# Five-tine hydraulic orange-peel grab for an 85 t excavator

## Who needs it
- Quarries, breakwater builders and scrapyards that load boulders and tangled scrap too uneven for a bucket.
- It hangs free from the stick. No powered rotation is wanted.

## Work
- Rated load: 10,000 kg.
- Holds at least 1.6 m³. When shut, no stone over 80 mm drops out underneath.
- Opens to at least 2.8 m across the tips.
- At stall, every tip presses with at least 35 kN, anywhere in its travel.
- Each tine must reach the load, even when its neighbours are already blocked.
- At 200 l/min: shuts within 5 s, opens within 3 s.
- 80,000 full-pressure grips before the structure needs repair.
- If a hose fails or the engine stops, the load stays held.

## Fits the excavator
- Stick pin 90 mm; 400 mm between the grab's faces on either side of the stick.
- Two oil lines, 350 bar, 200 to 350 l/min. Ends to ISO 8434-1: 30S (M42 x 2) opens, 38S (M52 x 2) shuts.
- No electrical supply.

## Size
- Mass: at most 5.2 t.
- Shut: within the 2.55 m road width, and at most 3.2 m below the stick pin.
- Swings sideways at least 45° each way.
- Parks open on level ground, unaided, with its hoses off.

## Surroundings
- Outdoors, in rain and grit, with stones falling on it.
- Greased every shift. Hydraulic fittings are reached with hand tools.

## Making
- 30 a year, in a small plate-fabrication works with its own machine shop.
- No casting patterns or press dies; simple welding fixtures only.

---

**1. The grip loads the steel more than the payload does**

A fifth of the rated load is 19.6 kN. With the tine shut, its lower end slopes 26.5° from level. A load sliding on it presses square to the slope, with 19.6 / cos 26.5° = 21.9 kN. At the tip that acts 1.05 m from the hinge and asks 23 kN m. A 35 kN grip on a tine measuring 1.48 m from hinge to tip asks 52 kN m. I therefore size tines, pins and body for stalled cylinders, which every grip produces.

**2. Five cylinders, one per tine**

One central cylinder with links needs fewer hoses, but the first tine to meet a boulder stops the other four. Five cylinders on one supply let the least loaded tine move on until all five press.

**3. Pushing shuts the tine**

The hinge is at radius 500 mm, the cylinder's head pin at radius 402 mm and 800 mm higher. With the tine open, the rod pin sits 255 mm outside and 215 mm above the hinge. Over 66° of swing the cylinder grows from 683 to 1,026 mm, a stroke of 343 mm. Its lever about the hinge is 329 mm open and 220 mm shut.

Placed inside the hinge, the cylinder would shut by pulling. With the bore and rod below and the same lever, that gives 166 × 0.22 / 1.48 = 25 kN at the tip, which is too little.

**4. Bore 100 mm, rod 63 mm**

- 100 mm pushes 35 MPa × 7,854 mm² = 275 kN: 41 kN at the tip shut, 61 kN open.
- 80 mm would give 26 kN shut.
- 125 mm would need 21 litres, or 6.3 s at 200 l/min.

The barrel is 125 mm outside. Its hoop stress at the bore is 35 × (62.5² + 50²) / (62.5² − 50²) = 159 MPa, against S355's yield of 355 MPa. At the edges of the throttle holes it rises about 3 times, to some 480 MPa, so their fatigue life has to be worked out before release.

**5. Steel stops end the travel**

Each tine has a tail behind its hinge. It lands on the base plate when open and on a welded stop plate when shut, about 5 mm before the piston bottoms at either end. Parked, the grab's weight presses the tails onto the base plate, so it stands without oil.

At the shut stop, 60.5 kN m on a 190 mm arm gives 318 kN. Added to the rod's 275 kN at 74°, that loads the hinge with 475 kN, the worst steady load for its bearings.

**6. A boxed tine behind a wear shell**

Two 20 mm cheeks, 130 mm apart, a 20 mm rolled back and the shell form a closed box. A single thick rib would be simpler, but it twists when a stone catches one wing. Doublers of 15 mm outside and 25 mm inside run round the hinge into the tail, making 60 mm of plate on each side where the moment turns.

Shell, lips and tip are 450 HB wear plate, since they dig. The turned-in lips stop 6 mm from the plane between neighbours, leaving 12 mm gaps. The tips stop 30 mm from the centre line.

**7. A closed core takes the cylinder forces**

Hinge lugs and head lugs of one tine stand on the same 20 mm core plate, so the cylinder's force closes within it. Five plates make a box without windows. Two 25 mm shelves tie it behind the hinge lugs' tops and the head lugs' feet. The force on these lugs reverses at every grip, so they are bevelled 16 mm from both faces and welded right through; plain fillets would leave an unwelded root.

**8. Bearings by pressure**

- Hinges: 90 mm pins in two 80 mm bronze bushes, 475,000 / (2 × 90 × 80) = 33 MPa. Pin bending is 237 kN × 68.5 mm / 71,300 mm³ = 228 MPa.
- Cylinder eyes: 65 mm pins, 275,000 / (65 × 68) = 62 MPa, and more once grease channels are cut. These bushes are case-hardened steel. The rod pin bends at 282 MPa (137.5 kN × 55 mm / 26,800 mm³).

Pins are quenched and tempered 42CrMo4. Dust seals close every bushed joint, and one screw through a collar locks each pin.

**9. A cross hanger**

The stick pin lets the grab swing fore and aft; a second pin, square to it, lets it swing sideways. The cross plate meets the top plate after 55° each way. Both pins are the same piece. Under 14.6 t the lower one bends at 71.5 kN × 78.5 mm / 71,300 mm³ = 79 MPa.

**10. Oil on the outside of the core**

A manifold inside the core would need windows in the box and could not be reached with a spanner. I put two distributors on brackets outside, each behind its own cover. Five DN12 hoses open the tines and five DN19 hoses shut them; the longer ones run round the core in guides.

Opening returns 1.66 times the supply, up to 580 l/min. In the 32 mm shutting pipe that is 12 m/s.

A bought valve block on the shutting distributor holds the load with a pilot-operated check, and relieves forced tines at 380 bar. The barrels have no room for end cushions, so their port holes are throttles, 4.8 mm at the cap and 3.5 mm at the rod end. They slow a tine that gets the whole flow. Its blow on the steel stop isn't worked out yet, and must be before the stops and tails are released.

**11. Covers that carry nothing**

Five 8 mm steel covers keep stones off the hydraulics. Each hangs on two pegs while its four screws are out.

**Making, at 30 a year**

- Plate: laser or flame cut. Shells, lips, backs, gussets and guards are then rolled, which needs no dies.
- Lugs and bosses: bored after welding, because weld shrinkage would spoil finished bores.
- Pins, bushes, pistons, glands and rods: turned; pins, rods and eye bushes are also ground.
- Cylinder eyes: friction welded over the whole neck, then finish-bored. Friction welding, hard chroming and case hardening need outside shops, still to be found.
- Distributors: milled and drilled from bar.
- Bought: seals, hoses, fittings, valve block, nipples, screws.

**Assembly and service**

1. Weld the core with its shelves, then base and top plates, lugs and brackets. Bore the lugs in line.
2. Weld the tines in one jig. Fit them for trial, set the stop plates and weld them.
3. Paint; press in bushes and seals.
4. Set the distributors, valve and feed pipes from outside.
5. Pin on each tine, then its cylinder, built and tested beforehand; connect the hoses.
6. Hang and screw on the covers. Pin on the hanger, grease, bleed and pressure test.

The valve block is changed with one cover off.

**Check against the brief**

- Rated load 10,000 kg: to be proof tested. Shared equally at the tips of shut tines, it asks 23 / 0.22 = 104 kN of each 275 kN rod.
- Volume 1.6 m³: to be tested; estimated at 1.9 m³.
- No stone over 80 mm drops out: met, the widest opening underneath is 60 mm, at the centre.
- Opening 2.8 m: met, 3.18 m.
- Tip force 35 kN: met, 41 kN at the weakest end of travel, or 39 kN with a friction coefficient of 0.15 in the pins.
- Each tine reaches the load: met, as each has its own cylinder, which still gets oil when the others stall.
- Times: met, 13.5 litres in 4.0 s and 8.1 litres in 2.4 s. At 350 l/min the throttles take nearly all the pressure on opening, so extra flow gains little there.
- 80,000 grips: to be tested. Of the places worked out, the cheek's edge where the shell starts is weakest, estimated at 100,000; the barrels' throttle holes are still to be worked out.
- Load held: met for engine stop and for a burst feed hose. **Missed** for a burst branch hose on the shutting side, which lies behind the check; the throttles only slow the opening. Nobody may stand under the load. No grab may be released until each barrel carries its own load-holding valve, with no hose between, and the rated load has stayed held with a shutting hose taken off. That valve must also relieve a forced tine at 380 bar, whatever the pressure in its hose, because it cuts the barrel off from the block's relief. The model doesn't have these barrel valves yet.
- Stick and oil connections: met. A 90 mm pin and 400 mm gap are small for an 85 t machine, so the carrier's drawing must confirm them before the first build. The 38S hose end must be one that its maker rates for 350 bar; many stop at 315.
- No electrical supply: met.
- Mass 5.2 t: met by estimate, 4,570 kg; to be weighed.
- Road width: met, 2.29 m. Below the stick pin: met, 2.88 m.
- Side swing 45°: met, 55°.
- Parking: met on level ground, with the tips on a 3.18 m circle and the tails on the base plate.
- Greasing: met, with a nipple at every bushed joint.
- Grit, rain and hand tools: sealed joints and covered hydraulics; to be proved in service.
- Falling stones: not shown. There are 8 mm covers and 5 mm barrel guards, but the rods are bare. The blow that each can take is still to be calculated, and the rods may need guards.

design.py (build123d, millimetres) builds the pieces and their assembly, and ends with product, the parts list, where each made piece names the folder of its shop programs. Its other words: bodies: what moves as one, the first standing still; joins: how the copies of a body hold; joints: a tree, each at 0 in the pose drawn; holds_by: the pair that keeps a setting, or hand, or load; stops: copies that meet at the end of a range; loops: pins that close a linkage; cables: drawn only; order: each copy with the way it comes from, and how far; show: about six seconds of the product at work; stands: false if it is held, hung or bolted down; mounted: what a wall, door or bench holds; part_of: the larger machine; digs: goes into the ground; carries: the load of its use; yearly: how many are made in a year; spec: the ratings, loads, sizes and flows of such a product; drives: what moves each axis; tools: tool points with their payload. Part 1 of 3:

FILE: design.py
from functools import cache
from math import acos, asin, atan2, cos, degrees, hypot, pi, radians, sin, sqrt, tan

from build123d import *


# ---------------------------------------------------------------- axes
# A station is one tine with its cylinder and lugs: x points outward, y along its pins, z up.
TINES = 5
PITCH = 360 / TINES
FIRST_TINE = -102                       # bearing of the front tine
HINGE = (500, 1000)                     # radius, height
HEAD_PIN = (402, 1800)                  # radius, height
ROD_PIN = (255, 215)                    # from the hinge, tine open
SWING = 66
HANGER_PIN_Z = 2100
HANGER_BEARING = FIRST_TINE + PITCH     # the hanger swings in the plane of the second tine

# ---------------------------------------------------------------- pins and bearings
PIVOT_D, PIVOT_SEAT, PIVOT_BUSH_L = 90, 100, 80      # hinges and hanger; bush diameters of ISO 4379
EYE_PIN_D, EYE_SEAT, EYE_BUSH_L = 65, 75, 68         # cylinder eyes; bush diameters of ISO 4379
SLEEVE_BORE = 94                                     # between the bushes' shoulders
PIN_PLAY, BUSH_PRESS, LEAD_IN = 0.1, 0.09, 1
BUSH_OVER = 0.15                                     # on a bush's bore, which closes by 0.08 as it is pressed in
PIN_NOSE, PIN_PROUD, PIN_CENTRE_D, PIN_ROOT_R = 4, 2, 10, 0.8
PIVOT_HEAD_D, HINGE_HEAD_H, HANGER_HEAD_H = 112, 14, 28
EYE_HEAD_D, EYE_HEAD_H = 88, 12
DUST_SEAL_W, BUSH_RECESS, CASE_PRESS = 4, 6, 0.2
GREASE_GROOVE_W, GREASE_GROOVE_DEEP, GREASE_HOLE = 6, 1, 4
GREASE_CHANNELS, GREASE_CHANNEL_W, GREASE_HOLE_TURN = 4, 4, 45  # along an eye bush's bore; the cross hole lies between two of them
PIVOT_WASHER, EYE_WASHER = (150, 4), (100, 3)        # outside, thickness
WASHER_PLAY, END_FLOAT = 1, 0.5                      # on the pin, and on each face
PIVOT_COLLAR, HEAD_COLLAR, ROD_COLLAR = (132, 40), (106, 42), (126, 48)      # outside, length
LOCK_D, LOCK_PITCH, LOCK_L, LOCK_HOLE, LOCK_FLAT, LOCK_STAND = 16, 2, 55, 19, 4, 17      # grade 10.9; its end stands in the pin's cross hole
LOCK_LEAN, STICK_LOCK_TURN, HINGE_NIPPLE_LEAN = 30, 210, 110      # from straight down, outward
NIPPLE_D, NIPPLE_PITCH, NIPPLE_L, NIPPLE_DEEP, NIPPLE_SEAT = 10, 1, 5.5, 11, (20, 2)      # grease nipple DIN 71412, M10 x 1; spot face and its depth

# ---------------------------------------------------------------- tine, from its hinge
SHELL_T, SHELL_R, SHELL_CENTRE = 20, 450, (612, -362)
SHELL_FROM, SHELL_TO, SHELL_TOP = 114, 2.5, 190       # the roll's normals, and the flat before it
SHELL_POINT = 55                                     # the shell ends this far from the point
CREASE_ANGLE, CREASE_APEX = 32.5, 48                 # the seam of shell and lip, in plan when shut
LIP_T, LIP_BENDS, LIP_GAP = 20, 4, 6                 # the gap is to the plane between two tines
GUSSET_T, GUSSET_AT, GUSSET_HIGH, GUSSET_LEAN = 12, 57, 113, 34
GUSSET_CROWN, GUSSET_FLANK = (600, 40), (250, 33)    # radius, angle
SPINE_GAP, CHEEK_T, DOUBLER_T = 130, 20, 15
SPINE_HALF = SPINE_GAP / 2 + CHEEK_T
SPINE_R, SPINE_CENTRE, SPINE_SLOPE = 645, (600, -272), 15
SHOULDER, SHOULDER_R = (180, 283), 45
ROOT_R, NECK_HIGH, NECK_TO, NECK_R = 105, 118, 162, 100
TAIL_L, TAIL_TOE, TAIL_CHIN = 225, 245, (-170, -95)  # the cheek's tail, which lands on the stops
BACK_T, BACK_SUNK, BACK_LEAD = 20, 10, 30
WEB_T, VENT_D = 12, 16                               # belly plate and bulkhead
DOUBLER_LAND = 8
DOUBLER_CORNERS = [((472, 353), 25), ((425, 165), 250), ((360, 52), 90)]      # place, radius
DOUBLER_TAIL, DOUBLER_HEEL = 205, (-215, -44)        # behind the lugs the doubler runs on round the hinge
INNER_T, INNER_TOP, INNER_WAIST, INNER_R = 25, 60, (185, 130), 60      # inner doubler: how far up the shoulder, and its way round the rod boss
TIP_L, TIP_T, TIP_NOSE_W, TIP_NOSE_T, TIP_SLOPE_L, TIP_POINT_L = 125, 80, 24, 15, 120, 114
HINGE_SLEEVE = (150, 202)                            # outside, length
BOSS_D, BOSS_FLANGE_D = 100, 120                     # rod pin bosses
CUT_PLAY = 1                                         # of a tube in its laser-cut hole

# ---------------------------------------------------------------- body
CORE_R, CORE_T = 230, 20                             # five-sided core, over its faces
BASE_Z, BASE_T, BASE_R, DRAIN_D = 900, 40, 300, 20
TOP_Z, TOP_T, TOP_R, RIM_R = 1890, 40, 338, 328
SHELF_LEVELS, SHELF_T, SHELF_HOLE = (1285, 1700), 25, 180      # behind the hinge lugs' tops and the head lugs' feet
LUG_T, HINGE_LUG_R, HEAD_LUG_R = 35, 105, 62
LUG_BEVEL = 16                                       # from both faces, where hinge and head lugs are welded to the body
FIXTURE_D = 6                                        # holes that hold the lugs for boring
HINGE_FIXTURE, HEAD_FIXTURE, RING_FIXTURE = [(-160, -10), (-230, 220)], [(-140, -50), (-130, 55)], [(-68, 0), (68, 0)]
HEAD_LUG_FOOT, HEAD_LUG_TOP = 1705, 322
STOP_T, STOP_FROM, STOP_TO, STOP_LAND = 50, 155, 245, 16      # stop plate, along the tail of the shut tine
COVER_T, COVER_TAB_R, COVER_KNEE_R = 8, 12, 64
COVER_TOP, COVER_FOLD, COVER_KNEE, COVER_FOOT = 1928, 1880, (657, 1310), 946
COVER_EDGE = [(82, COVER_TOP), (82, 1885), (283, 1345), (283, 1285), (42, 946), (42, BASE_Z - 2)]      # half width, height
SCREW_D, SCREW_PITCH, SCREW_HOLE, SCREW_L, SCREW_DEEP, SCREW_DRILLED = 12, 1.75, 13.5, 30, 26, 32
LOCK_WASHER = (19.5, 13, 2.5)                        # wedge-locking pair under each M12 cap screw
TOP_SCREWS, FOOT_SCREWS = (49, 1911), (20, 917)      # half spacing, height
OPEN_FEED_HOLE, FEED_HOLE_DROP, COVER_LIFT = (48, 72), 5, 11      # room under the pipe to lift the cover past the hinge collar
SHUT_FEED_HOLE = (64, 92)
PEG_D, PEG_L, PEG_HALF, PEG_DIP = 12, 14, 20, 10     # a cover hangs on two pegs that dip into the top plate's rim
PEG_HOLE, PEG_HOLE_DEEP, PEG_SINK, PEG_SINK_OUT = 13, 21, 26, 3      # both counted from so far outside the rim

# ---------------------------------------------------------------- hanger, from its pin
HANGER_LUG_GAP, HANGER_LUG_R, HANGER_LUG_FOOT, HANGER_LUG_TOE = 450, 115, 155, 14
RING_D, RING_T = 184, 20
HANGER_SLEEVE = (194, HANGER_LUG_GAP - 2 * (PIVOT_WASHER[1] + 2 * END_FLOAT))
HANGER_WEB_T, HANGER_WEB_GAP, HANGER_WEB_R = 25, 290, 133
HANGER_WEB_HALF, HANGER_WEB_KNEE, HANGER_WEB_TOE = 242, 55, 18
CROSS_PLATE, CROSS_PLATE_AT = (596, 410, 35), 126
EAR_T, EAR_GAP, EAR_R, EAR_FOOT, STICK_PIN_AT = 40, 440, 118, 185, 362

# ---------------------------------------------------------------- cylinder, from its head pin
BORE, BARREL_D, ROD_D, ROD_PLAY = 100, 125, 63, 0.05      # ISO 3320 bore and rod
EYE_D, EYE_W, EYE_EDGE, EYE_NIPPLE_LEAN = 112, 80, 4, 15
EYE_FLANK, EYE_SHOULDER, EYE_NECK_R, EYE_SEAM = 25, 47, 8, 58      # the flanks' angle, and the neck that leads to the friction weld
CAP_NECK_D, CAP_NECK, CAP_NECK_R, CAP_SHOULDER, CAP_SPIGOT, CAP_STOP_D, CAP_STOP = 63, 66, 6, 78, 6, 70, 111
BARREL_FROM, BARREL_TO = 84, 594
BUTT_GROOVE = (11, 6)                                # weld groove at the cap: depth and half width
GLAND_THREAD, GLAND_PITCH, BARREL_THREAD_L, BARREL_RELIEF = 110, 2, 28, (111, 6)
BARREL_CONE = (106, 8)                               # leads the piston seal into the bore: mouth, length
CAP_PORT, ROD_PORT, GLAND_SCREW = (113, 180), (530, 105), (580, 180)      # place along the barrel, bearing from its outer side
SMALL_PORT, LARGE_PORT = (22, 1.5, 17, 20, 10), (27, 2, 18, 21, 16)       # ISO 9974 ports: thread, pitch, its depth, drilled depth, passage
CAP_THROTTLE, ROD_THROTTLE = 4.8, 3.5                # the ports' holes through the barrel's wall, which limit the speed of a tine at its stops
PORT_BOSS, CAP_BOSS = (36, 26, 22), (40, 29, 24)     # outside, length, foot inside the weld's bevel
PORT_SEAT, BOSS_ROOM = 61, 1.5                       # their shallow seat, from the axis, and its room round the foot
GUARD_T, GUARD_R, GUARD_WRAP, GUARD_FROM, GUARD_TO = 5, 70, 168, 170, 570
GUARD_STUDS, GUARD_STUD_H, GUARD_THREAD_L, GUARD_WASHER, PAD_D = (222, 382, 542), 31, 19, (24, 13, 2.5), 24
GLAND_L, GLAND_FLANGE, GLAND_NOSE, GLAND_NOSE_D, GLAND_BORE = 90, 18, 17, 86, 63.4
GLAND_THREAD_FROM, GLAND_RELIEF = 44, (106, 4)
GLAND_RING_GROOVE = (93.6, 22, 6.2)                  # diameter, from, width
GLAND_RING, PISTON_RING, SUPPORT_RING_T = (93, 4), (35, 3), 1.3      # O-rings: bore, cord
ROD_BAND_GROOVE, BUFFER_GROOVE, ROD_SEAL_GROOVE, WIPER_SEAT = (66, 6, 25), (78.5, 39, 6.3), (78, 54, 12.5), (75, 7)      # rod seal's housing ISO 5597
SPANNER_D, SPANNER_DEEP, GLAND_SPANNER_PCD, PISTON_SPANNER_PCD = 10, 12, 100, 72
PISTON_D, PISTON_L, PISTON_NOSE = 99.4, 58, 5        # the nose keeps the cap port open at the end of the stroke
PISTON_SEAL_GROOVE, PISTON_BAND_GROOVES = (85, 25, 12.5), [(97, 8, 12), (97, 42, 12)]
SET_SCREW_D, SET_SCREW_DRILL, SET_SCREW_L, SET_SCREW_AT, SET_SCREW_BEARING, GLAND_SCREW_L = 8, 6.8, 25, 14, 90, 8
ROD_L, ROD_THREAD, ROD_PITCH, ROD_THREAD_L, ROD_RELIEF = 451, 36, 2, 36, (33, 4)
ROD_LAND_D, ROD_LAND_L, ROD_RING_GROOVE = 40, 17, (35.2, 5, 6.6)      # the groove takes an O-ring between two back-up rings, and is counted from the shoulder
SEAL_SQUEEZE = 0.18                                  # of a seal's section, at its lip
SEAL_ROOM, BAND_GAP, FIT_PLAY = 0.4, 3, 0.1

# ---------------------------------------------------------------- hydraulics
# Each distributor stands on a bracket at a corner of the core, behind a cover; x points outward there.
OPEN_FEED, SHUT_FEED = (1, 1730), (3, 1468)          # cover, height
OPEN_BLOCK, OPEN_BLOCK_AT = (70, 70, 388), (317, 1390)      # size; radius of its middle, height of its foot
SHUT_BLOCK, SHUT_BLOCK_AT = (180, 100, 90), (385, 1330)
OPEN_LANES, OPEN_LANE_R, FRONT_PORT_Z = (1520, 1470, 1420), 346, 1675      # heights of the opening hoses' ports, which they keep round the core
SHUT_LANES, SHUT_LANE_Z, SHUT_PORT_STEP = (371, 426), 1365, 55             # radii of the shutting hoses round the core
PLUG_D, PLUG_PITCH, PLUG_L, PLUG_DEEP, GALLERY_PAST = 33, 2, 16, 20, 8      # a gallery is the tap drill of its plug ISO 9974, M33 x 2, and runs past its last port
OPEN_SCREWS, SHUT_SCREWS, BLOCK_SCREW_L = (23, 23), (SHUT_PORT_STEP / 2, 34), 50      # half spacings
OPEN_DOWELS, SHUT_DOWELS = [(-24, 0), (24, 0)], [(-50, 0), (55, 0)]
DOWEL_D, DOWEL_L, DOWEL_DEEP, DOWEL_HOLE = 10, 24, 12, 10.2
BRACKET_T, OPEN_BRACKET, SHUT_BRACKET = 25, (365, 60), (318, 462)      # reach and half width; from and to
VALVE, VALVE_SCREW_L, CROSS_PORT_AT = (150, 100, 95), 120, -50
FLANGE_HOLES, FLANGE_BORE, FLANGE_RING, FLANGE_GROOVE = (31.8, 66.7), 32, (38, 3.5), (36, 45, 2.8)      # ISO 6162-2 flange DN32, 420 bar; its O-ring and groove
FEED_D, FEED_PITCH, FEED_DEEP, PIPE_STUD_L, PIPE_RELIEF = 48, 2, 25, 22, 4      # the valve's port ISO 9974, M48 x 2
SEAL_RING, SEAL_RING_SUNK = (59, 48.7, 3), 2         # a counterbore of the valve's port backs the ring against the pressure
OPEN_PIPE, OPEN_PIPE_END, PIPE_SOCKET = (42, 25), 560, 10      # outside and bore; radius of its end; it is welded into a socket this deep
SHUT_PIPE, SHUT_PIPE_END = (60, 32), 680
# Ends of ISO 8434-1: thread, its length, mouth of the 24 degree cone, tube seat, its depth, the cap's spanner size.
OPEN_END, SHUT_END = (42, 20, 33, 30, 13.5, 50), (52, 22, 41, 38, 16, 60)      # 30S and 38S
PIPE_FLATS = (55, 5, 24)                             # across, from the shoulder, long
# Hose ends: the hose's outside, stud length, spanner size, ferrule, length.
SMALL_HOSE, LARGE_HOSE = (22, 14, 27, 27, 62), (28, 16, 36, 36, 75)      # DN12 and DN19
BANJO_H, BANJO_STEM, BANJO_TURN, FRONT_BANJO_TURN = 28, 70, 20, 45      # a banjo is turned outward where its hose comes round behind the barrel
ELBOW_H, ELBOW_STEM, ELBOW_TURN = 21, 80, 20         # the two elbows next to their distributor are turned away from it
GUIDE_T, GUIDE_RIM, SMALL_EYE, LARGE_EYE = 10, 10, 34, 44      # a hose guide's holes pass the hose ends, and take split grommets
GROMMET_LIP, GROMMET_SLIT = (2, 4), 1                # over the hole's edge, thick; the slit lets it onto its hose
# Where a hose hangs between its last guide and the cylinder, in its station, tine open. Open to shut, a DN12 loop keeps a radius of 115 mm and a DN19 loop 140 mm.
OPEN_NEAR, OPEN_FAR = [(384, -124, 1565), (466, -97, 1517), (551, -93, 1466)], [(248, -269, 1532), (382, -194, 1538), (512, -126, 1498)]
OPEN_BEHIND = [(390, -93, 1528), (487, -132, 1526), (584, -123, 1487)]
SHUT_NEAR, SHUT_FAR = [(470, -78, 1379), (476, -3, 1428), (448, 37, 1503)], [(293, -332, 1345), (419, -208, 1343), (465, -64, 1427)]
SHUT_INNER = [(267, -288, 1347), (395, -182, 1348), (453, -56, 1433)]


# ---------------------------------------------------------------- geometry that follows from the sizes
def polar(radius, angle, centre=(0, 0)):
    return (centre[0] + radius * cos(radians(angle)), centre[1] + radius * sin(radians(angle)))


def turned(point, angle):
    """A point turned anticlockwise about the origin."""
    return polar(hypot(*point), degrees(atan2(point[1], point[0])) + angle)


def tangent_angle(point, radius, side, centre=(0, 0)):
    """Where, round a circle, the tangent from a point touches it: anticlockwise of the point for side 1."""
    dx, dy = point[0] - centre[0], point[1] - centre[1]
    return degrees(atan2(dy, dx) + side * acos(radius / hypot(dx, dy)))


def cylinder_length(swing):
    x, z = turned(ROD_PIN, -swing)
    return hypot(HINGE[0] + x - HEAD_PIN[0], HINGE[1] + z - HEAD_PIN[1])


def on_shell(along, out=0):
    """A point of the tine, so far up the shell's lower flat from the point and so far out from its back."""
    x, z = polar(SHELL_R + out, SHELL_TO, SHELL_CENTRE)
    return polar(SHELL_RUN - along, SHELL_TO - 90, (x, z))


SHELL_RUN = (polar(SHELL_R, SHELL_TO, SHELL_CENTRE)[1] + HINGE[1]) / cos(radians(SHELL_TO))      # the lower flat, to the floor
SHELL_START = polar(SHELL_TOP, SHELL_FROM + 90, polar(SHELL_R, SHELL_FROM, SHELL_CENTRE))
SPINE_END = on_shell(TIP_L, TIP_T)
SPINE_TO = tangent_angle(SPINE_END, SPINE_R, 1, SPINE_CENTRE)
SHUT_LENGTH, OPEN_LENGTH = cylinder_length(SWING), cylinder_length(0)
STROKE = SHUT_LENGTH - OPEN_LENGTH
CYLINDER_LEAN = degrees(asin((HINGE[0] + ROD_PIN[0] - HEAD_PIN[0]) / OPEN_LENGTH))
ROD_SHOULDER = OPEN_LENGTH - EYE_SEAM - ROD_L
ROD_SPIGOT = ROD_LAND_L + ROD_RELIEF[1] + ROD_THREAD_L
GLAND_AT = BARREL_TO + GLAND_FLANGE - GLAND_L
PAD_H = sqrt(GUARD_R**2 - (PAD_D / 2) ** 2) - BARREL_D / 2
FORK_HALF = EYE_W / 2 + EYE_WASHER[1] + 2 * END_FLOAT
HINGE_HALF = HINGE_SLEEVE[1] / 2 + PIVOT_WASHER[1] + 2 * END_FLOAT
DOUBLER_HALF = SPINE_HALF + DOUBLER_T
HANGER_HALF = HANGER_LUG_GAP / 2 + LUG_T + RING_T
CORE_W = round(2 * (CORE_R - CORE_T) * tan(radians(PITCH / 2)))
HANGER_HIGH = HANGER_PIN_Z - TOP_Z - TOP_T
HANGER_TILT = degrees(atan2(CROSS_PLATE_AT, CROSS_PLATE[0] / 2) + asin(HANGER_HIGH / hypot(CROSS_PLATE_AT, CROSS_PLATE[0] / 2)))
BELLY_FROM = tangent_angle(SHELL_START, ROOT_R, -1)
INNER_HALF = SPINE_GAP / 2 - INNER_T
BELLY_L = hypot(*SHELL_START) - HINGE_SLEEVE[0] / 2 - VENT_D - 2
BULKHEAD_FOOT = polar(SHELL_R, SPINE_SLOPE + 90, SHELL_CENTRE)
BACK_R = SPINE_R - BACK_SUNK - BACK_T
BULKHEAD_L = BACK_R - SHELL_R + turned((SPINE_CENTRE[0] - SHELL_CENTRE[0], SPINE_CENTRE[1] - SHELL_CENTRE[1]), -SPINE_SLOPE)[1]
UP = (Align.CENTER, Align.CENTER, Align.MIN)
DOWN = (Align.CENTER, Align.CENTER, Align.MAX)


def rolled_frame(point, normal):
    """Where a rolled strip starts in a station: x along it, z out of its back."""
    return Pos(point[0], 0, point[1]) * Rot(0, 90 - normal, 0)


SHUT = Pos(HINGE[0], 0, 0) * Rot(0, SWING, 0)        # takes the open tine to the shut one, about the grab's axis
SHELL_AT = rolled_frame(polar(-SHELL_T, SHELL_FROM, SHELL_START), SHELL_FROM)
BACK_AT = rolled_frame(polar(BACK_LEAD, SPINE_SLOPE + 180, polar(BACK_R, SPINE_SLOPE + 90, SPINE_CENTRE)), SPINE_SLOPE + 90)
TIP_AT = rolled_frame(on_shell(0), SHELL_TO)
COVER_AT = Pos(RIM_R, 0, COVER_TOP) * Rot(0, 90, 0)


def upright_plane(apex, angle, side):
    """An upright plane beside the shut tine, from a point of its middle plane; its normal points into the tine."""
    return Plane(origin=(apex, 0, 0), x_dir=(0, 0, 1), z_dir=(sin(radians(angle)), -side * cos(radians(angle)), 0))


def seen_from(frame, plane):
    return Plane(frame.inverse() * plane.location)


def steps_through(corners, radii):
    """The flats and bends, (length, radius, angle), of a strip along corners; a bend to the right is negative."""
    legs = [Vector(b) - Vector(a) for a, b in zip(corners, corners[1:])]
    angles = [degrees(atan2(a.cross(b).Z, a.dot(b))) for a, b in zip(legs, legs[1:])] + [0]
    taken = [r * tan(radians(abs(a) / 2)) for r, a in zip(radii, angles)] + [0]
    return [(leg.length - before - after, r, a) for leg, before, after, r, a in zip(legs, [0] + taken, taken, radii + [0], angles)]


def strip(steps, y0, y1, cuts=()):
    """The underside of a bent plate, from the origin along x; each plane of cuts trims it."""
    with BuildLine() as path:
        at, heading = Vector(0, y1, 0), Vector(1, 0, 0)
        for length, radius, angle in steps:
            if length:
                at = Line(at, at + heading * length) @ 1
            if angle:
                halfway, after = heading.rotate(Axis.Y, -angle / 2), heading.rotate(Axis.Y, -angle)
                arc = TangentArc(at, at + halfway * 2 * radius * sin(radians(abs(angle) / 2)), tangent=heading)
                at, heading = arc @ 1, after
    faces = [Face.extrude(edge, (0, y0 - y1, 0)) for edge in path.edges()]
    for plane in cuts:
        faces = trimmed(faces, plane)
    return faces


def trimmed(faces, plane):
    waste = Solid.make_box(9000, 9000, 9000, Plane(plane.location * Pos(-4500, -4500, -9000)))
    return [kept for face in faces for kept in face.cut(waste).faces()]


def plate_from(skin, thickness):
    """A bent plate on its underside; its edges are square to it, as they were cut in the flat."""
    with BuildPart() as plate:
        add(Solid.thicken(Shell(skin), thickness))
    return plate.part


def bore_lead_in(part, d, ends=(-1,)):
    """The mouths of a bore along z, for a chamfer."""
    rims = part.edges().filter_by(GeomType.CIRCLE).filter_by(lambda e: abs(e.radius - d / 2) < 1e-4).group_by(Axis.Z)
    return [edge for end in ends for edge in rims[end]]


def tapped(d, pitch, deep, drilled):
    """A tapped hole below z = 0, to be subtracted: the thread at its major diameter, then the tap drill."""
    with BuildPart() as hole:
        Cylinder(d / 2, deep, align=DOWN)
        Cylinder((d - pitch) / 2, drilled, align=DOWN)
    return hole.part


def oil_port(size, reach):
    """A tapped port below z = 0 with the passage behind it, to be subtracted."""
    with BuildPart() as hole:
        add(tapped(*size[:-1]))
        Cylinder(size[-1] / 2, reach, align=DOWN)
    return hole.part


def half_section(points):
    """A turned piece's section, (diameter, z), ready to revolve about z."""
    return Plane.XZ * Face(Wire.make_polygon([(d / 2, z) for d, z in points]))


def groove(d0, d1, at, width):
    return half_section([(d0, at), (d1, at), (d1, at + width), (d0, at + width)])


def radial(bearing, radius, z):
    """A place on a round piece; its z points outward."""
    return Rot(0, 0, bearing) * Pos(radius, 0, z) * Rot(0, 90, 0)


# ---------------------------------------------------------------- tine
SHELL_STEPS = [(SHELL_TOP, SHELL_R - SHELL_T, SHELL_TO - SHELL_FROM), (SHELL_RUN - SHELL_POINT, 0, 0)]
BACK_STEPS = [(BACK_LEAD, BACK_R, SPINE_TO - SPINE_SLOPE - 90), (sqrt((Vector(SPINE_END) - Vector(SPINE_CENTRE)).length ** 2 - SPINE_R**2) + BACK_SUNK * tan(radians(SHELL_TO - SPINE_TO)), 0, 0)]
GUSSET_STEPS = [(GUSSET_T + 3, GUSSET_FLANK[0], -GUSSET_FLANK[1]), (GUSSET_T + 1, GUSSET_CROWN[0], -GUSSET_CROWN[1]),
                (GUSSET_T + 1, GUSSET_FLANK[0], -GUSSET_FLANK[1]), (GUSSET_T + 3, 0, 0)]


@cache
def shell_skin():
    creases = [seen_from(SHUT * SHELL_AT, upright_plane(CREASE_APEX, CREASE_ANGLE, side)) for side in (1, -1)]
    return strip(SHELL_STEPS, -2 * SHELL_R, 2 * SHELL_R, creases)


def make_shell():
    return plate_from(shell_skin(), SHELL_T)


@cache
def lip_layout():
    """The left lip follows the shell's edge in rolled steps: its frame in the tine, and its steps."""
    step, inner = (SHELL_FROM - SHELL_TO) / LIP_BENDS, SHELL_R - SHELL_T - 0.5
    corners = [polar(inner / cos(radians(step / 2)), SHELL_FROM - step * (n + 0.5), SHELL_CENTRE) for n in range(LIP_BENDS)]
    corners = [polar(-SHELL_T - 0.5, SHELL_FROM, SHELL_START), *corners, on_shell(SHELL_POINT, -SHELL_T - 0.5)]
    shut = [turned(corner, -SWING) for corner in corners]
    edge = [((HINGE[0] + x - CREASE_APEX) / cos(radians(CREASE_ANGLE)), z) for x, z in shut]
    legs = [Vector(b) - Vector(a) for a, b in zip(edge, edge[1:])]
    reach = [leg.length / 2 for leg in legs]
    radii = [int((min(reach[max(n, 1)], reach[min(n + 1, LIP_BENDS - 1)]) - LIP_T / 2 - 0.5) / tan(radians(legs[n].get_angle(legs[n + 1]) / 2))) for n in range(LIP_BENDS)]
    frame = Pos(CREASE_APEX, 0, 0) * Rot(0, 0, CREASE_ANGLE) * rolled_frame(edge[0], degrees(atan2(legs[0].Y, legs[0].X)) + 90)
    return SHUT.inverse() * frame, steps_through(edge, radii)


@cache
def lip_skin():
    frame, steps = lip_layout()
    return strip(steps, 0, SHELL_R, [seen_from(SHUT * frame, upright_plane(LIP_GAP / sin(radians(PITCH / 2)), PITCH / 2, 1))])


@cache
def make_left_lip():
    return plate_from(lip_skin(), LIP_T)


def make_right_lip():
    with BuildPart() as lip:
        add(make_left_lip())
        mirror(about=Plane.XZ, mode=Mode.REPLACE)
    return lip.part


@cache
def gusset_frame(side):
    """The gusset leans from the shell up to the cheek; the two sides take the same piece, end for end."""
    crown = strip([GUSSET_STEPS[0], (GUSSET_STEPS[1][0], GUSSET_CROWN[0], -GUSSET_CROWN[1] / 2)], 0, 1)
    middle = min((v for face in crown for v in face.vertices() if abs(v.Y) < 1e-6), key=lambda v: v.Z)
    to_middle = Pos(middle.X, 0, middle.Z) * Rot(0, GUSSET_FLANK[1] + GUSSET_CROWN[1] / 2, 0)
    return rolled_frame(SHELL_CENTRE, GUSSET_AT) * Rot(0, 0, 90 - 90 * side) * Pos(0, SPINE_HALF, SHELL_R + GUSSET_HIGH) * Rot(GUSSET_LEAN - 90, 0, 0) * to_middle.inverse()


@cache
def gusset_skin():
    frame = gusset_frame(1)
    faces = strip(GUSSET_STEPS, -SHELL_R, SHELL_R, [seen_from(frame, Plane(origin=(0, SPINE_HALF, 0), x_dir=(1, 0, 0), z_dir=(0, 1, 0)))])
    shell = Solid.make_cylinder(SHELL_R, 4 * SHELL_R, seen_from(frame, Plane(origin=(SHELL_CENTRE[0], -2 * SHELL_R, SHELL_CENTRE[1]), x_dir=(-1, 0, -1), z_dir=(0, 1, 0))))
    return [kept for face in faces for kept in face.cut(shell).faces()]


def make_gusset():
    return plate_from(gusset_skin(), GUSSET_T)


@cache
def back_skin():
    return strip(BACK_STEPS, -SPINE_GAP / 2, SPINE_GAP / 2)


def make_back():
    return plate_from(back_skin(), BACK_T)


def on_neck(along, above):
    """A point by the cheek's neck and tail, from the hinge."""
    return turned((along, above), SPINE_SLOPE)


def on_stop(along, above):
    """A point by the stop plate, which the tail meets when the tine is shut."""
    return turned(on_neck(-along, NECK_HIGH + above), -SWING)


def tube_hole(d, at=(0, 0)):
    """A laser-cut hole for a tube, which lies against its lower side for welding."""
    return Pos(at[0], at[1] + (CUT_PLAY - FIT_PLAY) / 2) * Face(Wire.make_circle((d + CUT_PLAY) / 2))


def tail_edges():
    """The edge that cheek and inner doubler share: from the shell, round the hinge, to the tail's top corner."""
    sole, chin_to = BASE_Z + BASE_T - HINGE[1], tangent_angle(TAIL_CHIN, ROOT_R, 1)
    with BuildLine() as tail:
        Line(SHELL_START, polar(ROOT_R, BELLY_FROM))
        CenterArc((0, 0), ROOT_R, chin_to, BELLY_FROM - chin_to)
        Polyline(polar(ROOT_R, chin_to), TAIL_CHIN, (BASE_R - HINGE[0] + DOUBLER_LAND, sole), (-TAIL_TOE, sole), on_neck(-TAIL_L, NECK_HIGH))
    return tail.edges()


CROWN = polar(SPINE_R, SPINE_SLOPE + 90, SPINE_CENTRE)
SHOULDER_CORNER = polar((Vector(CROWN) - Vector(SHOULDER)).length, SPINE_SLOPE + 180, CROWN)
NECK = [on_neck(-TAIL_L, NECK_HIGH), on_neck(NECK_TO, NECK_HIGH)]


def make_cheek():
    """Its tail lands on the base plate when the tine is open, and on the stop plate when it is shut."""
    tail = tail_edges()
    with BuildPart() as cheek:
        with BuildSketch():
            with BuildLine():
                FilletPolyline(*NECK, SHOULDER_CORNER, CROWN, radius=[NECK_R, SHOULDER_R])
                CenterArc(SPINE_CENTRE, SPINE_R, SPINE_TO, SPINE_SLOPE + 90 - SPINE_TO)
                Polyline(polar(SPINE_R, SPINE_TO, SPINE_CENTRE), SPINE_END, on_shell(TIP_L), polar(SHELL_R, SHELL_TO, SHELL_CENTRE))
                CenterArc(SHELL_CENTRE, SHELL_R, SHELL_TO, SHELL_FROM - SHELL_TO)
                Line(polar(SHELL_R, SHELL_FROM, SHELL_CENTRE), SHELL_START)
                add(tail)
            make_face()
            add([tube_hole(HINGE_SLEEVE[0]), tube_hole(BOSS_D, ROD_PIN)], mode=Mode.SUBTRACT)
            with Locations(polar(SHELL_R + GUSSET_HIGH / 2, GUSSET_AT, SHELL_CENTRE)):
                Circle(VENT_D / 2, mode=Mode.SUBTRACT)      # vents the hollow under the gusset
        extrude(amount=CHEEK_T)
    return cheek.part


def make_doubler():
    """Takes the cylinder's moment from the rod pin round the hinge into the tail; it is welded flush to the sleeve's end."""
    edge, foot, ring = NECK_HIGH - DOUBLER_LAND, DOUBLER_CORNERS[-1][0][1], ROOT_R - DOUBLER_LAND
    ring_from, ring_to = tangent_angle(DOUBLER_HEEL, ring, 1), degrees(asin(foot / ring))
    corners = [polar(ring, ring_from), DOUBLER_HEEL, on_neck(-DOUBLER_TAIL, edge), on_neck(NECK_TO + DOUBLER_LAND, edge), (SHOULDER[0] + DOUBLER_LAND, SHOULDER[1] - DOUBLER_LAND),
               *(place for place, _ in DOUBLER_CORNERS), polar(ring, ring_to)]
    with BuildPart() as doubler:
        with BuildSketch():
            with BuildLine():
                FilletPolyline(corners, radius=[DOUBLER_T, DOUBLER_T, NECK_R + DOUBLER_LAND, SHOULDER_R - DOUBLER_LAND, *(radius for _, radius in DOUBLER_CORNERS)])
                CenterArc((0, 0), ring, ring_from, (ring_to - ring_from) % 360)
            make_face()
            add([tube_hole(HINGE_SLEEVE[0]), tube_hole(BOSS_D, ROD_PIN)], mode=Mode.SUBTRACT)
        extrude(amount=DOUBLER_T)
    return doubler.part


def make_inner_doubler():
    """Lies flush with the cheek's tail and bears on the stops with it; their common edge is welded in a groove and dressed."""
    tail, top = tail_edges(), Vector(NECK[1]) + (Vector(SHOULDER_CORNER) - Vector(NECK[1])).normalized() * INNER_TOP
    with BuildPart() as doubler:
        with BuildSketch():
            with BuildLine():
                FilletPolyline(*NECK, top, radius=NECK_R)
                FilletPolyline(top, INNER_WAIST, (SHELL_START[0], INNER_WAIST[1] - INNER_R), SHELL_START, radius=INNER_R)
                add(tail)
            make_face()
            add(tube_hole(HINGE_SLEEVE[0]), mode=Mode.SUBTRACT)
        extrude(amount=INNER_T)
    return doubler.part


def make_belly_plate():
    with BuildPart() as plate:
        Box(BELLY_L, 2 * INNER_HALF, WEB_T, align=(Align.MIN, Align.CENTER, Align.MIN))
    return plate.part


def make_bulkhead():
    # Its vent is welded shut against water once the spine is cold, and is drawn open
    with BuildPart() as plate:
        Box(BULKHEAD_L, SPINE_GAP, WEB_T, align=UP)
        Hole(VENT_D / 2)
    return plate.part


def tip_outline():
    return [(0, TIP_NOSE_W / 2), (-TIP_POINT_L, SPINE_HALF), (-TIP_L, SPINE_HALF), (-TIP_L, -SPINE_HALF), (-TIP_POINT_L, -SPINE_HALF), (0, -TIP_NOSE_W / 2)]


def make_tip():
    with BuildPart() as tip:
        with BuildSketch():
            Polygon(*tip_outline(), align=None)
        extrude(amount=TIP_T)
        split(bisect_by=Plane(origin=(0, 0, TIP_NOSE_T), z_dir=(TIP_T - TIP_NOSE_T, 0, TIP_SLOPE_L)), keep=Keep.BOTTOM)
    return tip.part


def nipple_port(wall):
    """A spot face and a tapped hole through a wall below z = 0, to be subtracted."""
    with BuildPart() as port:
        Cylinder(NIPPLE_SEAT[0] / 2, NIPPLE_SEAT[1], align=DOWN)
        add(tapped(NIPPLE_D, NIPPLE_PITCH, NIPPLE_DEEP, wall))
    return port.part


def sleeve(outside, length):
    """A tube with a bush seat in each end, and a grease nipple between them."""
    with BuildPart() as tube:
        Cylinder(outside / 2, length, align=UP)
        with Locations(Pos(0, 0, length), Rot(180, 0, 0)):
            CounterBoreHole(SLEEVE_BORE / 2, PIVOT_SEAT / 2, BUSH_RECESS + PIVOT_BUSH_L, depth=length / 2)
        chamfer(bore_lead_in(tube, PIVOT_SEAT, (0, -1)) + bore_lead_in(tube, outside, (0, -1)), LEAD_IN)
        with Locations(radial(0, outside / 2, length / 2)):
            add(nipple_port(outside / 2), mode=Mode.SUBTRACT)
    return tube.part


def make_hinge_sleeve():
    return sleeve(*HINGE_SLEEVE)


def make_rod_boss():
    """Carries the head end of the rod pin; its flange lies inside the cheek."""
    with BuildPart() as boss:
        Cylinder(BOSS_FLANGE_D / 2, SPINE_GAP / 2 - FORK_HALF, align=UP)
        Cylinder(BOSS_D / 2, DOUBLER_HALF - FORK_HALF, align=UP)
        Hole(EYE_PIN_D / 2)
        chamfer(bore_lead_in(boss, EYE_PIN_D, (0, -1)) + bore_lead_in(boss, BOSS_D), LEAD_IN)
    return boss.part


def collar(outside, length, bore, shank=0):
    """Takes the far end of a pin, and the screw that locks it. A shank passes through the cheek."""
    with BuildPart() as piece:
        Cylinder(outside / 2, length, align=UP)
        if shank:
            Cylinder(BOSS_D / 2, shank, align=DOWN)
        Hole(bore / 2)
        chamfer(bore_lead_in(piece, bore, (0, -1)) + bore_lead_in(piece, outside), LEAD_IN)
        with Locations(radial(0, outside / 2 - LOCK_FLAT, length / 2)):
            Box(length, outside, LOCK_FLAT, align=UP, mode=Mode.SUBTRACT)
            Cylinder(LOCK_D / 2, outside / 2, align=DOWN, mode=Mode.SUBTRACT)
    return piece.part


def make_rod_collar():
    return collar(*ROD_COLLAR, EYE_PIN_D, DOUBLER_HALF - FORK_HALF)


def make_head_collar():
    return collar(*HEAD_COLLAR, EYE_PIN_D)


def make_pivot_collar():
    return collar(*PIVOT_COLLAR, PIVOT_D)


# ---------------------------------------------------------------- pins and bearings
# Diameter, head, head height, grip between the head and the collar, collar length.
HINGE_PIN = (PIVOT_D, PIVOT_HEAD_D, HINGE_HEAD_H, 2 * (HINGE_HALF + LUG_T), PIVOT_COLLAR[1])
HANGER_PIN = (PIVOT_D, PIVOT_HEAD_D, HANGER_HEAD_H, 2 * HANGER_HALF, PIVOT_COLLAR[1])
CYLINDER_PIN = (EYE_PIN_D, EYE_HEAD_D, EYE_HEAD_H, 2 * (FORK_HALF + LUG_T), HEAD_COLLAR[1])
ROD_EYE_PIN = (EYE_PIN_D, EYE_HEAD_D, EYE_HEAD_H, 2 * DOUBLER_HALF, ROD_COLLAR[1])


def pin(d, head_d, head_h, grip, collar_l):
    """A headed pin with a centre hole at each end, cross-drilled for its lock screw."""
    length = grip + collar_l + PIN_PROUD
    with BuildPart() as piece:
        Cylinder((d - PIN_PLAY) / 2, length, align=UP)
        Cylinder(head_d / 2, head_h, align=DOWN)
        fillet(bore_lead_in(piece, d - PIN_PLAY, (0,)), PIN_ROOT_R)
        chamfer(bore_lead_in(piece, d - PIN_PLAY), PIN_NOSE)
        chamfer(bore_lead_in(piece, head_d, (0,)), 2 * LEAD_IN)
        with Locations(Pos(0, 0, -head_h), Pos(0, 0, length) * Rot(180, 0, 0)):
            Cone(PIN_CENTRE_D / 2, 0, PIN_CENTRE_D / 2 / tan(radians(30)), align=UP, mode=Mode.SUBTRACT)
        with Locations(radial(0, 0, grip + collar_l / 2)):
            Cylinder(LOCK_HOLE / 2, 2 * d, mode=Mode.SUBTRACT)
    return piece.part


def make_hinge_pin():
    return pin(*HINGE_PIN)


def make_hanger_pin():
    return pin(*HANGER_PIN)


def make_head_pin():
    return pin(*CYLINDER_PIN)


def make_rod_pin():
    return pin(*ROD_EYE_PIN)


def make_pivot_bush():
    with BuildPart() as bush:
        Cylinder((PIVOT_SEAT + BUSH_PRESS) / 2, PIVOT_BUSH_L, align=UP)
        Hole((PIVOT_D + BUSH_OVER) / 2)
        chamfer(bush.edges().filter_by(GeomType.CIRCLE), LEAD_IN)
        revolve(groove(0, PIVOT_D + BUSH_OVER + 2 * GREASE_GROOVE_DEEP, (PIVOT_BUSH_L - GREASE_GROOVE_W) / 2, GREASE_GROOVE_W), Axis.Z, mode=Mode.SUBTRACT)
    return bush.part


def make_eye_bush():
    """Case hardened. Grease runs round the outer groove, through the cross hole to the inner one, and along the channels."""
    at = (EYE_BUSH_L - GREASE_GROOVE_W) / 2
    with BuildPart() as bush:
        Cylinder((EYE_SEAT + BUSH_PRESS) / 2, EYE_BUSH_L, align=UP)
        Hole((EYE_PIN_D + BUSH_OVER) / 2)
        chamfer(bush.edges().filter_by(GeomType.CIRCLE), LEAD_IN)
        revolve(groove(0, EYE_PIN_D + BUSH_OVER + 2 * GREASE_GROOVE_DEEP, at, GREASE_GROOVE_W), Axis.Z, mode=Mode.SUBTRACT)
        revolve(groove(EYE_SEAT - 2 * GREASE_GROOVE_DEEP, EYE_D, at, GREASE_GROOVE_W), Axis.Z, mode=Mode.SUBTRACT)
        with Locations(radial(0, 0, EYE_BUSH_L / 2)):
            Cylinder(GREASE_HOLE / 2, EYE_D, align=UP, mode=Mode.SUBTRACT)
        with PolarLocations(0, GREASE_CHANNELS, GREASE_HOLE_TURN):
            Box((EYE_PIN_D + BUSH_OVER) / 2 + GREASE_GROOVE_DEEP, GREASE_CHANNEL_W, EYE_BUSH_L, align=(Align.MIN, Align.CENTER, Align.MIN), mode=Mode.SUBTRACT)
    return bush.part


def plain_ring(outside, inside, length):
    with BuildPart() as piece:
        Cylinder(outside / 2, length, align=UP)
        Hole(inside / 2)
    return piece.part


def make_pivot_washer():
    return plain_ring(PIVOT_WASHER[0], PIVOT_D + WASHER_PLAY, PIVOT_WASHER[1])


def make_eye_washer():
    return plain_ring(EYE_WASHER[0], EYE_PIN_D + WASHER_PLAY, EYE_WASHER[1])


# ---------------------------------------------------------------- body
def rim_screws(spacing, z):
    """The cover screws' places on the rim of a plate, round all five sides."""
    return [Rot(0, 0, PITCH * (k - 0.5)) * Pos(RIM_R, side * spacing, z) * Rot(0, 90, 0) for k in range(TINES) for side in (-1, 1)]


def peg_places():
    """Where a cover's pegs enter the top plate, seen from that cover; their z points out of the hole."""
    return [Pos(RIM_R, side * PEG_HALF, TOP_SCREWS[1]) * Rot(0, 90 - PEG_DIP, 0) for side in (-1, 1)]


def peg_holes():
    return [Pos(0, 0, -TOP_Z) * Rot(0, 0, PITCH * (k - 0.5)) * place * Pos(0, 0, PEG_SINK_OUT) for k in range(TINES) for place in peg_places()]


def make_core_plate():
    with BuildPart() as plate:
        Box(CORE_W, TOP_Z - BASE_Z - BASE_T, CORE_T, align=(Align.CENTER, Align.MIN, Align.MIN))
    return plate.part


@cache
def top_outline():
    with BuildSketch() as outline:
        Circle(TOP_R)
        RegularPolygon(RIM_R, TINES, major_radius=False, mode=Mode.INTERSECT)
    return outline.sketch


def make_top_plate():
    with BuildPart() as plate:
        extrude(top_outline(), TOP_T)
        with Locations(*rim_screws(TOP_SCREWS[0], TOP_SCREWS[1] - TOP_Z)):
            add(tapped(SCREW_D, SCREW_PITCH, SCREW_DEEP, SCREW_DRILLED), mode=Mode.SUBTRACT)
        with Locations(*peg_holes()):
            CounterSinkHole(PEG_HOLE / 2, PEG_SINK / 2, PEG_HOLE_DEEP, 90)      # the sink clears the peg's weld
    return plate.part


@cache
def base_outline():
    with BuildSketch() as outline:
        RegularPolygon(BASE_R, TINES, major_radius=False, rotation=PITCH / 2)
        RegularPolygon(RIM_R, TINES, major_radius=False, mode=Mode.INTERSECT)
    return outline.sketch


def make_base_plate():
    with BuildPart() as plate:
        extrude(base_outline(), BASE_T)
        with Locations(*rim_screws(FOOT_SCREWS[0], FOOT_SCREWS[1] - BASE_Z)):
            add(tapped(SCREW_D, SCREW_PITCH, SCREW_DEEP, SCREW_DRILLED), mode=Mode.SUBTRACT)
        Hole(DRAIN_D / 2)
    return plate.part


def make_shelf():
    """Ties the five core plates together where the lugs pull on them; they are laid against it, and welded through its hole."""
    with BuildPart() as plate:
        with BuildSketch() as outline:
            RegularPolygon(CORE_R - CORE_T, TINES, major_radius=False, rotation=PITCH / 2)
            chamfer(outline.vertices(), VENT_D)
            Circle(SHELF_HOLE / 2, mode=Mode.SUBTRACT)
        extrude(amount=SHELF_T)
    return plate.part


def weld_groove(seam):
    """A vee with round ends along the corners of a seam, below z = 0, to be subtracted."""
    with BuildPart() as vee:
        for start, end in zip(seam, seam[1:]):
            run = Vector(end) - Vector(start)
            with BuildSketch(Plane(origin=start, x_dir=(-run.Y, run.X, 0), z_dir=run)):
                Polygon((-LUG_BEVEL, 0), (0, -LUG_BEVEL), (LUG_BEVEL, 0), align=None)
            extrude(amount=run.length)
        with Locations(*seam):
            Cone(0, LUG_BEVEL, LUG_BEVEL, align=DOWN)
    return vee.part


def lug(outline, thickness, bore, fixture, seam=()):
    """A plate with its pin's bore at the origin; along its seam it is bevelled for a K weld."""
    with BuildPart() as plate:
        extrude(outline, thickness, dir=(0, 0, 1))
        if seam:
            vee = weld_groove(seam)
            add([Pos(0, 0, thickness) * vee, vee.mirror(Plane.XY)], mode=Mode.SUBTRACT)
        Hole(bore / 2)
        chamfer(bore_lead_in(plate, bore), LEAD_IN)
        with Locations(*fixture):
            Hole(FIXTURE_D / 2)
    return plate.part


def lug_outline(radius, *corners):
    """Round about the pin, with tangents to the first and last of the corners, which run anticlockwise."""
    start, end = tangent_angle(corners[-1], radius, 1), tangent_angle(corners[0], radius, -1)
    with BuildSketch() as outline:
        with BuildLine():
            Polyline(polar(radius, end), *corners, polar(radius, start))
            CenterArc((0, 0), radius, start, (end - start) % 360)
        make_face()
    return outline.sketch


def hinge_lug_seam():
    """Down the core, along the base plate, and over its rim."""
    core, base, foot = CORE_R - HINGE[0], BASE_Z + BASE_T - HINGE[1], BASE_R - HINGE[0]
    return [(core, on_stop(STOP_TO + STOP_LAND, STOP_T + STOP_LAND)[1]), (core, base), (foot, base), (foot, base - BASE_T)]


@cache
def hinge_lug_outline():
    """It stands on the base plate, and reaches down over its rim."""
    seam = hinge_lug_seam()
    near, far = (on_stop(along, STOP_T + STOP_LAND) for along in (STOP_FROM - STOP_LAND, STOP_TO + STOP_LAND))
    start, end = tangent_angle(seam[-1], HINGE_LUG_R, 1), degrees(acos(near[0] / HINGE_LUG_R))
    with BuildSketch() as outline:
        with BuildLine():
            Polyline(polar(HINGE_LUG_R, end), near, far, *seam, polar(HINGE_LUG_R, start))
            CenterArc((0, 0), HINGE_LUG_R, start, (end - start) % 360)
        make_face()
    return outline.sketch


def make_hinge_lug():
    return lug(hinge_lug_outline(), LUG_T, PIVOT_D, HINGE_FIXTURE, hinge_lug_seam())


def head_lug_seam():
    """Under the top plate, and down the core."""
    core, top = CORE_R - HEAD_PIN[0], TOP_Z - HEAD_PIN[1]
    return [(HEAD_LUG_TOP - HEAD_PIN[0], top), (core, top), (core, HEAD_LUG_FOOT - HEAD_PIN[1])]


@cache
def head_lug_outline():
    return lug_outline(HEAD_LUG_R, *head_lug_seam())


def make_head_lug():
    return lug(head_lug_outline(), LUG_T, EYE_PIN_D, HEAD_FIXTURE, head_lug_seam())


@cache
def hanger_lug_outline():
    right = [(HANGER_LUG_FOOT + HANGER_LUG_TOE, -HANGER_HIGH), (HANGER_LUG_FOOT, HANGER_LUG_TOE - HANGER_HIGH)]
    return lug_outline(HANGER_LUG_R, *[(-x, y) for x, y in right[::-1]], *right)


def make_hanger_lug():
    return lug(hanger_lug_outline(), LUG_T, PIVOT_D, RING_FIXTURE)


@cache
def ring_outline():
    with BuildSketch() as outline:
        Circle(RING_D / 2)
    return outline.sketch


def make_boss_ring():
    return lug(ring_outline(), RING_T, PIVOT_D, RING_FIXTURE)


def make_stop_plate():
    """Set against the tail at the trial fit, with the lips at their gap, and welded there."""
    with BuildPart() as plate:
        Box(STOP_TO - STOP_FROM, 2 * HINGE_HALF, STOP_T, align=(Align.MIN, Align.CENTER, Align.MIN))
    return plate.part


COVER_CORNERS = [(RIM_R, COVER_TOP), (RIM_R, COVER_FOLD), COVER_KNEE, (RIM_R, COVER_FOOT), (RIM_R, COVER_EDGE[-1][1])]
COVER_STEPS = steps_through(COVER_CORNERS, [COVER_TAB_R + COVER_T, COVER_KNEE_R, COVER_TAB_R + COVER_T])
COVER_SLOPE = degrees(atan2(COVER_KNEE[0] - RIM_R, COVER_FOLD - COVER_KNEE[1]))


@cache
def cover_skin():
    with BuildPart() as front:
        with BuildSketch(seen_from(COVER_AT, Plane.YZ)):
            Polygon(*COVER_EDGE[::-1], *[(-y, z) for y, z in COVER_EDGE], align=None)
        extrude(amount=2 * COVER_KNEE[0], both=True)
    return [kept for face in strip(COVER_STEPS, -TOP_R, TOP_R) for kept in (face & front.part).faces()]


def feed_opening(z):
    """The middle of the slot for a feed pipe at that height, in the cover's frame."""
    down = (COVER_FOLD - z + FEED_HOLE_DROP + COVER_T / 2 * sin(radians(COVER_SLOPE))) / cos(radians(COVER_SLOPE))
    return Pos(COVER_TOP - COVER_FOLD, 0, 0) * Rot(0, -COVER_SLOPE, 0) * Pos(down, 0, 0)


def cover_screws():
    return [(COVER_TOP - z, side * spacing) for spacing, z in (TOP_SCREWS, FOOT_SCREWS) for side in (-1, 1)]


def cover(feed_z=None, hole=None):
    with BuildPart() as plate:
        add(plate_from(cover_skin(), COVER_T))
        with Locations(*cover_screws()):
            Cylinder(SCREW_HOLE / 2, 3 * COVER_T, mode=Mode.SUBTRACT)
        if feed_z:
            with BuildSketch(Plane(feed_opening(feed_z))):
                SlotOverall(hole[1], hole[0])
            extrude(amount=2 * COVER_T, both=True, mode=Mode.SUBTRACT)
    return plate.part


def make_cover():
    return cover()


def make_shut_feed_cover():
    return cover(SHUT_FEED[1], SHUT_FEED_HOLE)


def make_open_feed_cover():
    return cover(OPEN_FEED[1], OPEN_FEED_HOLE)

def make_cover_peg():
    """Stud-welded inside the cover's top tab by its mitred end."""
    with BuildPart() as peg:
        with Locations((0, 0, -PEG_L)):
            Cylinder(PEG_D / 2, PEG_L + PEG_D, align=UP)
        split(bisect_by=Plane(Rot(0, PEG_DIP, 0)), keep=Keep.BOTTOM)
    return peg.part


# ---------------------------------------------------------------- hanger
def make_hanger_sleeve():
    return sleeve(*HANGER_SLEEVE)


def make_hanger_web():
    right = [(HANGER_WEB_HALF, HANGER_WEB_KNEE), (HANGER_WEB_HALF, CROSS_PLATE_AT - HANGER_WEB_TOE), (HANGER_WEB_HALF + HANGER_WEB_TOE, CROSS_PLATE_AT)]
    with BuildPart() as web:
        extrude(lug_outline(HANGER_WEB_R, *right, *[(-x, y) for x, y in right[::-1]]), HANGER_WEB_T, dir=(0, 0, 1))
        extrude(tube_hole(HANGER_SLEEVE[0]), HANGER_WEB_T, dir=(0, 0, 1), mode=Mode.SUBTRACT)
    return web.part


def make_cross_plate():
    with BuildPart() as plate:
        Box(*CROSS_PLATE, align=UP)
    return plate.part


@cache
def ear_outline():
    foot = CROSS_PLATE_AT + CROSS_PLATE[2] - STICK_PIN_AT
    return lug_outline(EAR_R, (-EAR_FOOT, foot), (EAR_FOOT, foot))


def make_ear():
    return lug(ear_outline(), EAR_T, PIVOT_D, RING_FIXTURE)


# ---------------------------------------------------------------- cylinder
def on_flank(radius, x):
    """A point of the tangent that leaves an eye's round toward its neck."""
    return (x, (radius - x * sin(radians(EYE_FLANK))) / cos(radians(EYE_FLANK)))


def eye_outline(length):
    x, y = on_flank(EYE_D / 2, length)
    return lug_outline(EYE_D / 2, (x, -y), (x, y))


def make_eye():
    """Its neck is friction welded to the cap or to the rod, over their whole section; a mandrel in the seat takes the thrust."""
    outline, neck, run_out = eye_outline(EYE_SHOULDER), CAP_NECK_D / 2, EYE_SHOULDER + EYE_NECK_R
    with BuildPart() as eye:
        extrude(outline, EYE_W, dir=(0, 0, 1))
        chamfer(eye.edges().filter_by(Plane.XY).filter_by(Axis.Y, reverse=True), EYE_EDGE)
        Hole(EYE_SEAT / 2)
        chamfer(bore_lead_in(eye, EYE_SEAT, (0, -1)), LEAD_IN)
        with BuildSketch(Plane.XY.offset(EYE_W / 2)):
            with BuildLine():
                Polyline((run_out, neck), (EYE_SEAM, neck), (EYE_SEAM, 0), (EYE_SHOULDER, 0), (EYE_SHOULDER, neck + EYE_NECK_R))
                RadiusArc((run_out, neck), (EYE_SHOULDER, neck + EYE_NECK_R), EYE_NECK_R)
            make_face()
        revolve(axis=Axis((0, 0, EYE_W / 2), (1, 0, 0)))
        with Locations(radial(90 + EYE_NIPPLE_LEAN, EYE_D / 2, EYE_W / 2)):
            add(nipple_port(EYE_D / 2), mode=Mode.SUBTRACT)
    return eye.part


def cap_section():
    spigot, (deep, wide) = BARREL_FROM + CAP_SPIGOT, BUTT_GROOVE
    return [(0, EYE_SEAM), (CAP_NECK_D, EYE_SEAM), (CAP_NECK_D, CAP_NECK), (BARREL_D - 2 * CAP_SPIGOT, CAP_SHOULDER - 3),
            (BARREL_D, CAP_SHOULDER), (BARREL_D, BARREL_FROM - wide + 1), (BARREL_D - 2 * deep, BARREL_FROM), (BORE - 2 * FIT_PLAY, BARREL_FROM),
            (BORE - 2 * FIT_PLAY, spigot - LEAD_IN), (BORE - 2 * FIT_PLAY - 2 * LEAD_IN, spigot), (CAP_STOP_D, spigot), (CAP_STOP_D, CAP_STOP), (0, CAP_STOP)]


def make_cap():
    with BuildPart() as cap:
        revolve(half_section(cap_section()), Axis.Z)
        fillet(bore_lead_in(cap, CAP_NECK_D), CAP_NECK_R)
    return cap.part


BARREL_PORTS = [(CAP_PORT, CAP_BOSS, CAP_THROTTLE), (ROD_PORT, PORT_BOSS, ROD_THROTTLE)]


def make_barrel():
    relief = BARREL_TO - BARREL_THREAD_L - BARREL_RELIEF[1]
    with BuildPart() as barrel:
        with Locations((0, 0, BARREL_FROM)):
            Cylinder(BARREL_D / 2, BARREL_TO - BARREL_FROM, align=UP)
        revolve(half_section([(0, BARREL_FROM), (BORE, BARREL_FROM), (BORE, relief - BARREL_CONE[1]), (BARREL_CONE[0], relief), (BARREL_RELIEF[0], relief), (BARREL_RELIEF[0], BARREL_TO - BARREL_THREAD_L),
                              (GLAND_THREAD, BARREL_TO - BARREL_THREAD_L), (GLAND_THREAD, BARREL_TO), (0, BARREL_TO)]), Axis.Z, mode=Mode.SUBTRACT)
        revolve(half_section([(BARREL_D - 2 * BUTT_GROOVE[0], BARREL_FROM), (BARREL_D, BARREL_FROM), (BARREL_D, BARREL_FROM + BUTT_GROOVE[1])]), Axis.Z, mode=Mode.SUBTRACT)
        chamfer(bore_lead_in(barrel, GLAND_THREAD), LEAD_IN / 2)
        for (at, bearing), (_, length, foot), throttle in BARREL_PORTS:
            with Locations(radial(bearing, PORT_SEAT, at)):
                Cylinder(foot / 2 + BOSS_ROOM, length, align=UP, mode=Mode.SUBTRACT)
                Cylinder(throttle / 2, length, align=DOWN, mode=Mode.SUBTRACT)
        with Locations(radial(GLAND_SCREW[1], 0, GLAND_SCREW[0])):
            Cylinder(SET_SCREW_D / 2, BARREL_D, align=UP, mode=Mode.SUBTRACT)
    return barrel.part


def port_boss(outside, length, foot, size):
    """Bevelled at its foot, so that the weld goes through and backs the hole in the barrel."""
    with BuildPart() as boss:
        Cylinder(outside / 2, length, align=UP)
        chamfer(bore_lead_in(boss, outside, (0,)), (outside - foot) / 2)
        with Locations((0, 0, length)):
            add(oil_port(size, length), mode=Mode.SUBTRACT)
    return boss.part


def make_port_boss():
    return port_boss(*PORT_BOSS, SMALL_PORT)


def make_cap_boss():
    return port_boss(*CAP_BOSS, LARGE_PORT)


def make_guard_stud():
    """Welded on by its pad, which spaces the guard; no hole enters the barrel's wall."""
    with BuildPart() as stud:
        Cylinder(PAD_D / 2, PAD_H, align=UP)
        Cylinder(SCREW_D / 2, GUARD_STUD_H, align=UP)
        chamfer(bore_lead_in(stud, SCREW_D), LEAD_IN)
    return stud.part


GUARD_STEPS = [(0, GUARD_R, -GUARD_WRAP)]
GUARD_AT = Rot(0, 0, -GUARD_WRAP / 2) * Location(Plane(origin=(GUARD_R, 0, 0), x_dir=(0, 1, 0), z_dir=(1, 0, 0)))


def guard_holes():
    return [GUARD_AT.inverse() * radial(0, GUARD_R, at) for at in GUARD_STUDS]


@cache
def guard_skin():
    return strip(GUARD_STEPS, GUARD_FROM, GUARD_TO)


def make_guard():
    with BuildPart() as guard:
        add(plate_from(guard_skin(), GUARD_T))
        with Locations(*guard_holes()):
            Cylinder(SCREW_HOLE / 2, 3 * GUARD_T, mode=Mode.SUBTRACT)
    return guard.part


def gland_section():
    flange, land = GLAND_L - GLAND_FLANGE, BORE - FIT_PLAY
    return [(GLAND_BORE, 0), (GLAND_NOSE_D, 0), (GLAND_NOSE_D, GLAND_NOSE), (land - 2, GLAND_NOSE), (land, GLAND_NOSE + 2), (land, GLAND_THREAD_FROM - (GLAND_THREAD - BORE) / 2), (GLAND_THREAD, GLAND_THREAD_FROM),
            (GLAND_THREAD, flange), (BARREL_D, flange), (BARREL_D, GLAND_L - 2), (BARREL_D - 4, GLAND_L),
            (WIPER_SEAT[0], GLAND_L), (WIPER_SEAT[0], GLAND_L - WIPER_SEAT[1]), (GLAND_BORE, GLAND_L - WIPER_SEAT[1])]
